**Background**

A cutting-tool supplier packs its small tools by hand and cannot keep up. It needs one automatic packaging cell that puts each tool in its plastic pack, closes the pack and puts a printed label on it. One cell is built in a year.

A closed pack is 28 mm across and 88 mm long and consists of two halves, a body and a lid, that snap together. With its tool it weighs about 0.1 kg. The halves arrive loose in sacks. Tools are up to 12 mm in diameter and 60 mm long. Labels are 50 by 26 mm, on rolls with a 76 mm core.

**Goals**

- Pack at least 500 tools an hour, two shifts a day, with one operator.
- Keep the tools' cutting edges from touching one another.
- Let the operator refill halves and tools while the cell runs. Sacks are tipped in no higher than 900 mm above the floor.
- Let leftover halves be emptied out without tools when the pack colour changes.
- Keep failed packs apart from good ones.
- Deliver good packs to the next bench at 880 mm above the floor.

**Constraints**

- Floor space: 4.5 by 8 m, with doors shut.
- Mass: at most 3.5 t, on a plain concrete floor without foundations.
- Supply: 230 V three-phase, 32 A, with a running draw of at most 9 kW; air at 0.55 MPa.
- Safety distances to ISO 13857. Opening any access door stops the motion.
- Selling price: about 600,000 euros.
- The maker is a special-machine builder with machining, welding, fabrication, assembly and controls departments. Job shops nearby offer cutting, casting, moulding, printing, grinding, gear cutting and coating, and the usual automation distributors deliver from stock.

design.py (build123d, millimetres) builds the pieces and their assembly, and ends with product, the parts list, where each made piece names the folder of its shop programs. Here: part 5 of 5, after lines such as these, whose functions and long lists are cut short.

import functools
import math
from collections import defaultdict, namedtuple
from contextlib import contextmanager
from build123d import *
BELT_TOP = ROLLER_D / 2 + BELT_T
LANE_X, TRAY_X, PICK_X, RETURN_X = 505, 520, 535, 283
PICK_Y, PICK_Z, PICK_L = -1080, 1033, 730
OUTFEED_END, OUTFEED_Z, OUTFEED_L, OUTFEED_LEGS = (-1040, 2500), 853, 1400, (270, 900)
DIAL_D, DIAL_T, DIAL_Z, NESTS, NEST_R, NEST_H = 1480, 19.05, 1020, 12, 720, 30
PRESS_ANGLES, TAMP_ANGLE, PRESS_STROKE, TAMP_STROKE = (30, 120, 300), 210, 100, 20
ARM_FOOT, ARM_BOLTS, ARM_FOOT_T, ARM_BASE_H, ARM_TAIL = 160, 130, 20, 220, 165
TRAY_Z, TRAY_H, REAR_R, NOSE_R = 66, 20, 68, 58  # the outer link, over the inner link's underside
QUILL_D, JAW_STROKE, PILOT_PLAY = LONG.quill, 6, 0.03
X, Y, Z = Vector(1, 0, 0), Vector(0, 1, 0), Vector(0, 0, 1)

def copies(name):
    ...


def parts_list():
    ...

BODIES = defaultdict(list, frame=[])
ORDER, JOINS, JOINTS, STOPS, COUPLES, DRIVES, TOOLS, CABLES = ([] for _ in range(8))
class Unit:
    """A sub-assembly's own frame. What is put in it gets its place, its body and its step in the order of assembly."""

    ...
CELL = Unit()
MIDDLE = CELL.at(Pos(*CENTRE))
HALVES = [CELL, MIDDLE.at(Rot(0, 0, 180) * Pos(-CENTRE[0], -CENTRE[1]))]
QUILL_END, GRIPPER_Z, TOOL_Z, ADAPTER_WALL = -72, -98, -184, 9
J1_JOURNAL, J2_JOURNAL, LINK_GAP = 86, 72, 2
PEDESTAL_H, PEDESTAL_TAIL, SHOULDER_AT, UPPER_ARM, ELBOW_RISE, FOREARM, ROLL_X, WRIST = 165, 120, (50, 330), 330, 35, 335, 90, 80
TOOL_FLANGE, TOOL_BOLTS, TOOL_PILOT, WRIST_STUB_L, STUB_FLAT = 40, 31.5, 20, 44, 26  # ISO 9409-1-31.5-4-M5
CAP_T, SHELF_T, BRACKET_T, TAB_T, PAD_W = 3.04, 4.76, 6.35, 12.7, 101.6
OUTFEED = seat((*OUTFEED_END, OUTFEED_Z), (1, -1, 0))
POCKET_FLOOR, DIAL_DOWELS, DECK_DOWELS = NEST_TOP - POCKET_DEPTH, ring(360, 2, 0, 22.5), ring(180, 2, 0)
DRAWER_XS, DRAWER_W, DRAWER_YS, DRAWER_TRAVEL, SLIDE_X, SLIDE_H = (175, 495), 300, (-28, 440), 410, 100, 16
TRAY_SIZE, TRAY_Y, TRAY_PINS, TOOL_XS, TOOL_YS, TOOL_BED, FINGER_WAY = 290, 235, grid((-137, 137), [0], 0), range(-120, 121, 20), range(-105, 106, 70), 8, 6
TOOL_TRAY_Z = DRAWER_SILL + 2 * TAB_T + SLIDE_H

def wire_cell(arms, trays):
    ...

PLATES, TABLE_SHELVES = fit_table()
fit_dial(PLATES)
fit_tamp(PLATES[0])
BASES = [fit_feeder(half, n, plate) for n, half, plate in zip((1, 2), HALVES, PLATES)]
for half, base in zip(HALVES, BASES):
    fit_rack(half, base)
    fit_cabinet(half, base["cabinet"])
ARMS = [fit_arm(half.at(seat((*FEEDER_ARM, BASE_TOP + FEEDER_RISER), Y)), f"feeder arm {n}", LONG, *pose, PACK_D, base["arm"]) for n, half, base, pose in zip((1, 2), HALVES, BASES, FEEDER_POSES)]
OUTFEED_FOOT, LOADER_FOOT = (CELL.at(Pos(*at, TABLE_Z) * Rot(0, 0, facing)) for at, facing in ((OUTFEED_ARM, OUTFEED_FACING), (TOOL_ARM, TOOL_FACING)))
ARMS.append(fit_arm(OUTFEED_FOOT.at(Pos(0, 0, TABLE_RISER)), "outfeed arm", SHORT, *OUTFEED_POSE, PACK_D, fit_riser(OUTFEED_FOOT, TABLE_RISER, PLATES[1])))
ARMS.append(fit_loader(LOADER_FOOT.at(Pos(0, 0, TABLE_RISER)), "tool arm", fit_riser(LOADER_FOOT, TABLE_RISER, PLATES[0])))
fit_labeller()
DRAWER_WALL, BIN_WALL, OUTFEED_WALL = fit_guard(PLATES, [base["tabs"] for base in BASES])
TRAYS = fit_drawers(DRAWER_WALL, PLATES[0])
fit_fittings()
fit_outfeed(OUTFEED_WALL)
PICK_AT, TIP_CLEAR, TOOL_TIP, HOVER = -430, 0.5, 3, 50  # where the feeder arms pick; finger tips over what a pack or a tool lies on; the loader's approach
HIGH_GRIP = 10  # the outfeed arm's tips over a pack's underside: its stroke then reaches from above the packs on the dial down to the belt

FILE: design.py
def reach(arm, target, elbow):
    """The moves that bring the quill over a target's origin, with the jaws along its X."""
    (a, b), local = arm.size.links, Unit(arm.base.place.inverse() * target.place)
    at, jaws = local.place.position, local.way(X)
    j2 = elbow * math.acos((at.X ** 2 + at.Y ** 2 - a * a - b * b) / (2 * a * b))
    j1 = math.atan2(at.Y, at.X) - math.atan2(b * math.sin(j2), a + b * math.cos(j2))
    j4 = (math.atan2(jaws.Y, jaws.X) - j1 - j2) % math.pi
    return {f"{arm.name} {axis}": round(math.degrees(j) - drawn, 1) for axis, j, drawn in zip(("J1", "J2", "J4"), (j1, j2, j4), (*arm.pose, 0))}


def reach_down(arm, target, level):
    """The loader's moves that bring its finger tips, pointing down, to this level over a target's origin, with the jaws along its X."""
    local, hand = Unit(arm.base.place.inverse() * target.place), WRIST + WRIST_STUB_L + QUILL_END - TOOL_Z
    at, jaws, forearm = local.place.position, local.way(X), math.hypot(FOREARM, ELBOW_RISE)
    out, up = math.hypot(at.X, at.Y) - SHOULDER_AT[0], level + hand - arm.base.place.position.Z - SHOULDER_AT[1]
    corner = lambda a, b, opposite: math.acos((a * a + b * b - opposite ** 2) / (2 * a * b))
    j1, span, right = math.atan2(at.Y, at.X), math.hypot(out, up), math.pi / 2
    j2 = right - math.atan2(up, out) - corner(UPPER_ARM, span, forearm)
    j3 = corner(UPPER_ARM, forearm, span) - right - math.atan2(ELBOW_RISE, FOREARM)
    angles = j1, j2, j3, 0, j2 - j3 - right, (j1 - math.atan2(jaws.Y, jaws.X)) % math.pi - right
    return {f"{arm.name} J{k}": round(math.degrees(j) - drawn, 2) for k, (j, drawn) in enumerate(zip(angles, arm.pose), 1)}

def cycle():
    *scaras, loader = ARMS
    nest = lambda angle: MIDDLE.at(Rot(0, 0, angle) * Pos(NEST_R, 0))
    over = lambda targets: {k: v for arm, target, elbow in zip(scaras, targets, (-1, -1, 1)) for k, v in reach(arm, target, elbow).items()}
    down = lambda floors: {f"{arm.name} J3": round(arm.base.place.position.Z + ARM_BASE_H + LINK_GAP + TRAY_Z + TOOL_Z - floor - clear, 2) for arm, floor, clear in zip(scaras, floors, (TIP_CLEAR, TIP_CLEAR, HIGH_GRIP))}
    belts = lambda turn: {"outfeed motor": -turn, **{f"{belt} {n}": way * turn for belt, way in (("elevator", -1), ("pick belt", 1), ("return belt", 1)) for n in (1, 2)}}
    grip = lambda stroke: {f"{arm.name} jaw {n}": stroke for arm in ARMS for n in (1, 2)}
    rams = lambda share: {"tamp": share * TAMP_STROKE, **{f"press {n}": share * PRESS_STROKE for n in (1, 2, 3)}}
    up, label = {f"{arm.name} J3": 0 for arm in scaras}, {"label reel": 7, "liner reel": -44}  # one label's feed
    pocket, bed, pick_top = TRAYS[1].at(Pos(0, TOOL_YS[1])), TOOL_TRAY_Z + TAB_T - TOOL_BED, PICK_Z + BELT_TOP
    take, lay = ([reach_down(loader, target, floor + lift) for lift in (HOVER, TOOL_TIP)] for target, floor in ((pocket, bed), (nest(0), POCKET_FLOOR + 2)))
    swing = {f"{loader.name} J{k}": j for k, j in enumerate((-70, 10, 10, 60, 30, 0), 1)}
    moves = [({**over([*(half.at(Pos(PICK_X, PICK_AT)) for half in HALVES), nest(150)]), **take[0], **belts(540), "drawer 1": DRAWER_TRAVEL}, 1.4),
             ({**down((pick_top, pick_top, POCKET_FLOOR)), **take[1], **rams(1)}, 0.6), (grip(JAW_STROKE / 2), 0.2), ({**up, **take[0], **rams(0)}, 0.5), ({**swing, **label}, 0.5),
             ({**over([nest(240), nest(60), CELL.at(OUTFEED * Pos(OUTFEED_L - 140, 0) * Rot(0, 0, 90))]), **lay[0], "dial": -360 / NESTS, **belts(1080), "drawer 1": 0}, 1.5),
             ({**down((POCKET_FLOOR, POCKET_FLOOR, OUTFEED_Z + BELT_TOP)), **lay[1]}, 0.6), (grip(0), 0.2), ({**up, **lay[0]}, 0.6)]
    return [{"move": move, "seconds": seconds} for move, seconds in moves]


if __name__ == "__main__":
    assembly = Compound(children=[
        *copies("Tube 76x76x632"),  # Tube 76x76x632
        *copies("Pad 102x102x19"),  # Pad 102x102x19
        *copies("Tube 76x76x1088"),  # Tube 76x76x1088
        *copies("Tube 76x76x1648"),  # Tube 76x76x1648
        *copies("Tube 76x76x222"),  # Tube 76x76x222
        *copies("Tube 76x76x492"),  # Tube 76x76x492
        *copies("Shelf 1088x500"),  # Shelf 1088x500
        *copies("Pad 60x50x19"),  # Pad 60x50x19
        *copies("Levelling foot"),  # Levelling foot
        *copies("Table plate 1570"),  # Table plate 1570
        *copies("Table plate 1470"),  # Table plate 1470
        *copies("Cap screw M12x40"),  # Cap screw M12x40
        *copies("Arm controller"),  # Arm controller
        *copies("Button screw M4x10"),  # Button screw M4x10
        *copies("Index table"),  # Index table
        *copies("Index flange"),  # Index flange
        *copies("Set screw M8x25"),  # Set screw M8x25
        *copies("Anvil"),  # Anvil
        *copies("Rest screw"),  # Rest screw
        *copies("Dowel 8x20"),  # Dowel 8x20
        *copies("Diamond pin"),  # Diamond pin
        *copies("Dial"),  # Dial
        *copies("Cap screw M10x35"),  # Cap screw M10x35
        *copies("Nest"),  # Nest
        *copies("Cap screw M6x30"),  # Cap screw M6x30
        *copies("Dowel 10x80"),  # Dowel 10x80
        *copies("Spacer 38x10x46"),  # Spacer 38x10x46
        *copies("Press deck"),  # Press deck
        *copies("Press column"),  # Press column
        *copies("Cylinder"),  # Cylinder
        *copies("Cylinder slide"),  # Cylinder slide
        *copies("Cap screw M5x40"),  # Cap screw M5x40
        *copies("Punch"),  # Punch
        *copies("Cap screw M8x35"),  # Cap screw M8x35
        *copies("Camera column"),  # Camera column
        *copies("Pack camera"),  # Pack camera
        *copies("Valve base"),  # Valve base
        *copies("Valves"),  # Valves
        *copies("Cap screw M5x25"),  # Cap screw M5x25
        *copies("Cap screw M10x80"),  # Cap screw M10x80
        *copies("Tamp column"),  # Tamp column
        *copies("Spacer 10x5x12"),  # Spacer 10x5x12
        *copies("Tamp cylinder"),  # Tamp cylinder
        *copies("Tamp slide"),  # Tamp slide
        *copies("Cap screw M5x70"),  # Cap screw M5x70
        *copies("Tamp pad"),  # Tamp pad
        *copies("Cap screw M5x35"),  # Cap screw M5x35
        *copies("Air union"),  # Air union
        *copies("Peel arm"),  # Peel arm
        *copies("Button screw M5x10"),  # Button screw M5x10
        *copies("Idler stud"),  # Idler stud
        *copies("Idler roller"),  # Idler roller
        *copies("Ejector"),  # Ejector
        *copies("Tube 76x76x824"),  # Tube 76x76x824
        *copies("Tube cap 76"),  # Tube cap 76
        *copies("Tube 152x152x1030"),  # Tube 152x152x1030
        *copies("Pad 160x160x19"),  # Pad 160x160x19
        *copies("Pad 170x170x19"),  # Pad 170x170x19
        *copies("Tube 152x76x438"),  # Tube 152x76x438
        *copies("Tube 152x76x548"),  # Tube 152x76x548
        *copies("Tube 152x76x741"),  # Tube 152x76x741
        *copies("Tube 152x76x321"),  # Tube 152x76x321
        *copies("Tube 152x76x471"),  # Tube 152x76x471
        *copies("Shelf 548x1138"),  # Shelf 548x1138
        *copies("Tube 76x76x438"),  # Tube 76x76x438
        *copies("Tube 76x76x548"),  # Tube 76x76x548
        *copies("Tube 76x76x741"),  # Tube 76x76x741
        *copies("Tube 76x76x321"),  # Tube 76x76x321
        *copies("Tube 76x76x471"),  # Tube 76x76x471
        *copies("Pick bracket"),  # Pick bracket
        *copies("Return bracket"),  # Return bracket
        *copies("Shelf 200x62"),  # Shelf 200x62
        *copies("Head bracket"),  # Head bracket
        *copies("Tube 76x76x683"),  # Tube 76x76x683
        *copies("Tube 76x76x152"),  # Tube 76x76x152
        *copies("Tube 76x76x607"),  # Tube 76x76x607
        *copies("Tube 76x76x423"),  # Tube 76x76x423
        *copies("Tail bracket"),  # Tail bracket
        *copies("Tube 76x76x1207"),  # Tube 76x76x1207
        *copies("Tube 51x51x607"),  # Tube 51x51x607
        *copies("Tube cap 51"),  # Tube cap 51
        *copies("Mast stay"),  # Mast stay
        *copies("Pad 60x110x6"),  # Pad 60x110x6
        *copies("Pad 250x56x6"),  # Pad 250x56x6
        *copies("Pad 110x38x19"),  # Pad 110x38x19
        *copies("Pad 110x40x19"),  # Pad 110x40x19
        *copies("Belt bed 1769"),  # Belt bed 1769
        *copies("Drive roller"),  # Drive roller
        *copies("Bearing inner ring"),  # Bearing inner ring
        *copies("Bearing outer ring"),  # Bearing outer ring
        *copies("Head cheek"),  # Head cheek
        *copies("Button screw M6x22"),  # Button screw M6x22
        *copies("Tail roller"),  # Tail roller
        *copies("Tail cheek"),  # Tail cheek
        *copies("Belt 1830"),  # Belt 1830
        *copies("Key"),  # Key
        *copies("Motor spacer"),  # Motor spacer
        *copies("Motor plate"),  # Motor plate
        *copies("Gear motor"),  # Gear motor
        *copies("Gear motor hub"),  # Gear motor hub
        *copies("Side guide 1618"),  # Side guide 1618
        *copies("Button screw M6x12"),  # Button screw M6x12
        *copies("Return guide"),  # Return guide
        *copies("Belt bed 669"),  # Belt bed 669
        *copies("Belt 730"),  # Belt 730
        *copies("Side guide 518"),  # Side guide 518
        *copies("Magnet screw"),  # Magnet screw
        *copies("Belt encoder"),  # Belt encoder
        *copies("Button screw M6x16"),  # Button screw M6x16
        *copies("Cross chute"),  # Cross chute
        *copies("Stand disc"),  # Stand disc
        *copies("Stud foot 70 at 71"),  # Stud foot 70 at 71
        *copies("Pad 140x96x13"),  # Pad 140x96x13
        *copies("Tube 76x76x845"),  # Tube 76x76x845
        *copies("Pad 150x260x13"),  # Pad 150x260x13
        *copies("Shaker"),  # Shaker
        *copies("Cap screw M6x20"),  # Cap screw M6x20
        *copies("Shaker tray"),  # Shaker tray
        *copies("Shaker control"),  # Shaker control
        *copies("Belt bed 1099"),  # Belt bed 1099
        *copies("Cleated belt"),  # Cleated belt
        *copies("Elevator wall"),  # Elevator wall
        *copies("Elevator hood"),  # Elevator hood
        *copies("Hood tie"),  # Hood tie
        *copies("Hopper left back"),  # Hopper left back
        *copies("Hopper left side"),  # Hopper left side
        *copies("Hopper front"),  # Hopper front
        *copies("Hopper right side"),  # Hopper right side
        *copies("Hopper right back"),  # Hopper right back
        *copies("Hopper rim"),  # Hopper rim
        *copies("Throat strip"),  # Throat strip
        *copies("Nut M5"),  # Nut M5
        *copies("Tail cover"),  # Tail cover
        *copies("Throat shroud"),  # Throat shroud
        *copies("Button screw M5x16"),  # Button screw M5x16
        *copies("Button screw M5x20"),  # Button screw M5x20
        *copies("Side chute"),  # Side chute
        *copies("Gate block"),  # Gate block
        *copies("Spacer 25x6x8"),  # Spacer 25x6x8
        *copies("Purge gate"),  # Purge gate
        *copies("Wing screw"),  # Wing screw
        *copies("Level sensor"),  # Level sensor
        *copies("Ring light"),  # Ring light
        *copies("Cap screw M6x25"),  # Cap screw M6x25
        *copies("Camera"),  # Camera
        *copies("Cap screw M4x14"),  # Cap screw M4x14
        *copies("Guard post U"),  # Guard post U
        *copies("Guard post V"),  # Guard post V
        *copies("Rail 405"),  # Rail 405
        *copies("Button screw M8x20"),  # Button screw M8x20
        *copies("Rail 372"),  # Rail 372
        *copies("Pane 372x485"),  # Pane 372x485
        *copies("Hammer nut M6"),  # Hammer nut M6
        *copies("Angle bracket"),  # Angle bracket
        *copies("Cabinet"),  # Cabinet
        *copies("Cable entry"),  # Cable entry
        *copies("Spacer 25x6x18"),  # Spacer 25x6x18
        *copies("Back panel"),  # Back panel
        *copies("Top-hat rail"),  # Top-hat rail
        *copies("Contactor"),  # Contactor
        *copies("Fused terminals"),  # Fused terminals
        *copies("Inverter"),  # Inverter
        *copies("Breaker"),  # Breaker
        *copies("Control breaker"),  # Control breaker
        *copies("Power supply"),  # Power supply
        *copies("Logic controller"),  # Logic controller
        *copies("Safety relay"),  # Safety relay
        *copies("Network switch"),  # Network switch
        *copies("Earth terminals"),  # Earth terminals
        *copies("Cabinet door"),  # Cabinet door
        *copies("Filter fan"),  # Filter fan
        *copies("Disconnect collar"),  # Disconnect collar
        *copies("Disconnect knob"),  # Disconnect knob
        *copies("Ring nut"),  # Ring nut
        *copies("Arm base 650"),  # Arm base 650
        *copies("Power connector 650"),  # Power connector 650
        *copies("Arm connector 650"),  # Arm connector 650
        *copies("Inner link 350"),  # Inner link 350
        *copies("Outer link 300"),  # Outer link 300
        *copies("Stop buffer 650"),  # Stop buffer 650
        *copies("Arm cover 300"),  # Arm cover 300
        *copies("Top panel 650"),  # Top panel 650
        *copies("Spline nut 650"),  # Spline nut 650
        *copies("Quill 650"),  # Quill 650
        *copies("Quill bumper 650"),  # Quill bumper 650
        *copies("Cap screw M5x14"),  # Cap screw M5x14
        *copies("Set screw M4x4"),  # Set screw M4x4
        *copies("Cap screw M4x18"),  # Cap screw M4x18
        *copies("Sensor socket"),  # Sensor socket
        *copies("Set screw M6x10"),  # Set screw M6x10
        *copies("Gripper body"),  # Gripper body
        *copies("Gripper jaw"),  # Gripper jaw
        *copies("Dowel 5x10"),  # Dowel 5x10
        *copies("Tool adapter"),  # Tool adapter
        *copies("Finger 28"),  # Finger 28
        *copies("Pad 180x180x19"),  # Pad 180x180x19
        *copies("Tube 102x102x187"),  # Tube 102x102x187
        *copies("Arm base 400"),  # Arm base 400
        *copies("Power connector 400"),  # Power connector 400
        *copies("Arm connector 400"),  # Arm connector 400
        *copies("Inner link 225"),  # Inner link 225
        *copies("Outer link 175"),  # Outer link 175
        *copies("Stop buffer 400"),  # Stop buffer 400
        *copies("Arm cover 175"),  # Arm cover 175
        *copies("Top panel 400"),  # Top panel 400
        *copies("Spline nut 400"),  # Spline nut 400
        *copies("Quill 400"),  # Quill 400
        *copies("Quill bumper 400"),  # Quill bumper 400
        *copies("Outfeed tool adapter"),  # Outfeed tool adapter
        *copies("Loader base"),  # Loader base
        *copies("Loader turret"),  # Loader turret
        *copies("Loader upper arm"),  # Loader upper arm
        *copies("Loader elbow"),  # Loader elbow
        *copies("Loader forearm"),  # Loader forearm
        *copies("Loader wrist"),  # Loader wrist
        *copies("Loader flange"),  # Loader flange
        *copies("Wrist stub"),  # Wrist stub
        *copies("Finger 12"),  # Finger 12
        *copies("Tube 76x76x620"),  # Tube 76x76x620
        *copies("Tube 76x76x404"),  # Tube 76x76x404
        *copies("Pad 380x220x13"),  # Pad 380x220x13
        *copies("Lifting column"),  # Lifting column
        *copies("Lift handwheel"),  # Lift handwheel
        *copies("Cap screw M8x25"),  # Cap screw M8x25
        *copies("Labeller deck"),  # Labeller deck
        *copies("Labeller apron"),  # Labeller apron
        *copies("Air unit"),  # Air unit
        *copies("Reel brake"),  # Reel brake
        *copies("Reel brake hub"),  # Reel brake hub
        *copies("Stub shaft"),  # Stub shaft
        *copies("Reel disc"),  # Reel disc
        *copies("Reel chuck"),  # Reel chuck
        *copies("Liner disc"),  # Liner disc
        *copies("Print engine"),  # Print engine
        *copies("Label roll"),  # Label roll
        *copies("Guard post G"),  # Guard post G
        *copies("Guard post H"),  # Guard post H
        *copies("Rail 920"),  # Rail 920
        *copies("Panel clip"),  # Panel clip
        *copies("Pane 914x1078"),  # Pane 914x1078
        *copies("Rail 840"),  # Rail 840
        *copies("Rail 210"),  # Rail 210
        *copies("Pane 834x706"),  # Pane 834x706
        *copies("Pane 204x326"),  # Pane 204x326
        *copies("Hatch pane"),  # Hatch pane
        *copies("Door stile 1074"),  # Door stile 1074
        *copies("Door pane 395x1017"),  # Door pane 395x1017
        *copies("Hinge post leaf"),  # Hinge post leaf
        *copies("Hinge door leaf"),  # Hinge door leaf
        *copies("Catch"),  # Catch
        *copies("Catch strike"),  # Catch strike
        *copies("Door handle"),  # Door handle
        *copies("Switch target"),  # Switch target
        *copies("Door switch"),  # Door switch
        *copies("Guard post A"),  # Guard post A
        *copies("Stud foot 40 at 60"),  # Stud foot 40 at 60
        *copies("Guard post W"),  # Guard post W
        *copies("Knee post C"),  # Knee post C
        *copies("Knee post D"),  # Knee post D
        *copies("Rail 516"),  # Rail 516
        *copies("Pane 510x1034"),  # Pane 510x1034
        *copies("Pane 510x174"),  # Pane 510x174
        *copies("Rail 565"),  # Rail 565
        *copies("Door stile 1030"),  # Door stile 1030
        *copies("Rail 475"),  # Rail 475
        *copies("Door pane 498x973"),  # Door pane 498x973
        *copies("Pane 559x174"),  # Pane 559x174
        *copies("Cable duct"),  # Cable duct
        *copies("Guard post P"),  # Guard post P
        *copies("Rail 465"),  # Rail 465
        *copies("Pane 459x1834"),  # Pane 459x1834
        *copies("Rail 375"),  # Rail 375
        *copies("Door pane 398x973"),  # Door pane 398x973
        *copies("Guard post F"),  # Guard post F
        *copies("Pane 559x1834"),  # Pane 559x1834
        *copies("Rail 795"),  # Rail 795
        *copies("Door stile 1830"),  # Door stile 1830
        *copies("Rail 705"),  # Rail 705
        *copies("Door pane 728x1773"),  # Door pane 728x1773
        *copies("Rail 530"),  # Rail 530
        *copies("Pane 524x1834"),  # Pane 524x1834
        *copies("Splice plate"),  # Splice plate
        *copies("Rail 880"),  # Rail 880
        *copies("Rail 155"),  # Rail 155
        *copies("Pane 149x1834"),  # Pane 149x1834
        *copies("Door stile 1880"),  # Door stile 1880
        *copies("Rail 790"),  # Rail 790
        *copies("Door pane 813x1823"),  # Door pane 813x1823
        *copies("Rail 1015"),  # Rail 1015
        *copies("Pane 1009x714"),  # Pane 1009x714
        *copies("Pane 1009x972"),  # Pane 1009x972
        *copies("Rail 310"),  # Rail 310
        *copies("Pane 304x1834"),  # Pane 304x1834
        *copies("Rail 332"),  # Rail 332
        *copies("Door pane 355x1773"),  # Door pane 355x1773
        *copies("Tie plate 40"),  # Tie plate 40
        *copies("Tie plate 45"),  # Tie plate 45
        *copies("Guard post T"),  # Guard post T
        *copies("Drawer shelf"),  # Drawer shelf
        *copies("Slide rail"),  # Slide rail
        *copies("Slide runner"),  # Slide runner
        *copies("Drawer plate"),  # Drawer plate
        *copies("Drawer lock"),  # Drawer lock
        *copies("Lock armature"),  # Lock armature
        *copies("Tool tray"),  # Tool tray
        *copies("Drawer pane"),  # Drawer pane
        *copies("Drawer front"),  # Drawer front
        *copies("Spacer 25x6x42"),  # Spacer 25x6x42
        *copies("Bin tunnel"),  # Bin tunnel
        *copies("Bin roof"),  # Bin roof
        *copies("Reject chute"),  # Reject chute
        *copies("Chute lid"),  # Chute lid
        *copies("Cap screw M6x50"),  # Cap screw M6x50
        *copies("Bin pane"),  # Bin pane
        *copies("Reject bin"),  # Reject bin
        *copies("Rail 1810"),  # Rail 1810
        *copies("Strip light"),  # Strip light
        *copies("Stop box"),  # Stop box
        *copies("Stop box lid"),  # Stop box lid
        *copies("Stop box button"),  # Stop box button
        *copies("Stack light pole"),  # Stack light pole
        *copies("Stack light white"),  # Stack light white
        *copies("Stack light orange"),  # Stack light orange
        *copies("Stack light red"),  # Stack light red
        *copies("Stack light black"),  # Stack light black
        *copies("Monitor arm 130"),  # Monitor arm 130
        *copies("Monitor"),  # Monitor
        *copies("Monitor screen"),  # Monitor screen
        *copies("Monitor arm 45"),  # Monitor arm 45
        *copies("Teach pendant"),  # Teach pendant
        *copies("Teach keypad"),  # Teach keypad
        *copies("Teach stop"),  # Teach stop
        *copies("Swivel plate"),  # Swivel plate
        *copies("Swivel base"),  # Swivel base
        *copies("Swivel head"),  # Swivel head
        *copies("Pendant tube 545"),  # Pendant tube 545
        *copies("Pendant elbow"),  # Pendant elbow
        *copies("Pendant tube 363"),  # Pendant tube 363
        *copies("Pendant housing"),  # Pendant housing
        *copies("Pendant corner"),  # Pendant corner
        *copies("Pendant front"),  # Pendant front
        *copies("Touch panel"),  # Touch panel
        *copies("Touch screen"),  # Touch screen
        *copies("Push button blue"),  # Push button blue
        *copies("Push button black"),  # Push button black
        *copies("Push button green"),  # Push button green
        *copies("Push button red"),  # Push button red
        *copies("Emergency stop collar"),  # Emergency stop collar
        *copies("Emergency stop knob"),  # Emergency stop knob
        *copies("Sill filler"),  # Sill filler
        *copies("Belt bed 1339"),  # Belt bed 1339
        *copies("Belt 1400"),  # Belt 1400
        *copies("Side guide 1188"),  # Side guide 1188
        *copies("Drive plate"),  # Drive plate
        *copies("Cap screw M5x80"),  # Cap screw M5x80
        *copies("Outfeed pulley"),  # Outfeed pulley
        *copies("Outfeed drive belt"),  # Outfeed drive belt
        *copies("Belt guard"),  # Belt guard
        *copies("Guard post S"),  # Guard post S
        *copies("Rail 216"),  # Rail 216
        *copies("Leg plate"),  # Leg plate
        *copies("Outfeed tie"),  # Outfeed tie
        *copies("Outfeed pane"),  # Outfeed pane
        *copies("Outfeed tunnel"),  # Outfeed tunnel
        *copies("Outfeed bridge"),  # Outfeed bridge
    ])

    wire_cell(ARMS, TRAYS)
    product = {
        "name": "Tool packaging cell",
        "yearly": 1,
        "pieces": parts_list(),
        "bodies": BODIES,
        "joins": JOINS,
        "joints": JOINTS,
        "stops": STOPS,
        "couples": COUPLES,
        "drives": DRIVES,
        "tools": TOOLS,
        # Rails: 230 V three-phase and earth, 32 A, from the floor line through each cabinet's disconnect and breaker: straight to the fused terminals, and through both contactors to the drive fuses.
        # 24 V, 20 A, from each cabinet's power supply. Earth: from the earth terminals to door, bases, guard and labeller, and in each mains lead.
        # Air: 0.55 MPa, through the air unit to the labeller's valves (tamp, four grippers, ejector) and on to the deck's (three presses).
        # Each SCARA arm's four motors and J3 brake: its own controller (9 A), by the maker's 14 mm power cable and harness. Its encoders, and the gripper's 24 V and jaw switches: the maker's 10 mm signal cable.
        # Belt encoder: the feeder arm's controller. The loader's six motors, brakes and encoders: its controller (9 A), by the same two leads and its own harness.
        # Elevator, return belt and pick belt: inverters 1 to 3 of their own cabinet (1 A each). Dial with its brake and encoder (4 A), outfeed: inverter 4 of the first and the second cabinet. Liner reel: inverter 5.
        # Controllers: the fused terminals. Inverters, shaker controls and print engine: the drive fuses. Fans and strip lights: the power supply.
        # Valves, cylinder switches, level sensors, shakers' run inputs, ring lights and stack light: the logic controller.
        # Cameras, monitors and the pendant have 24 V and data in one lead, which is drawn to one device only
        # Emergency stops, door switches and drawer locks: two channels to the two linked safety relays, which open the controllers' safe stop inputs, drop the contactors and dump the air.
        # They free the doors at standstill, and a drawer while the loader's safe zone leaves it out.
        "cables": CABLES,
        "order": ORDER,
        "show": cycle(),
        "spec": {"grams": 3_000_000, "volts": 230, "watts": 9000},
    }
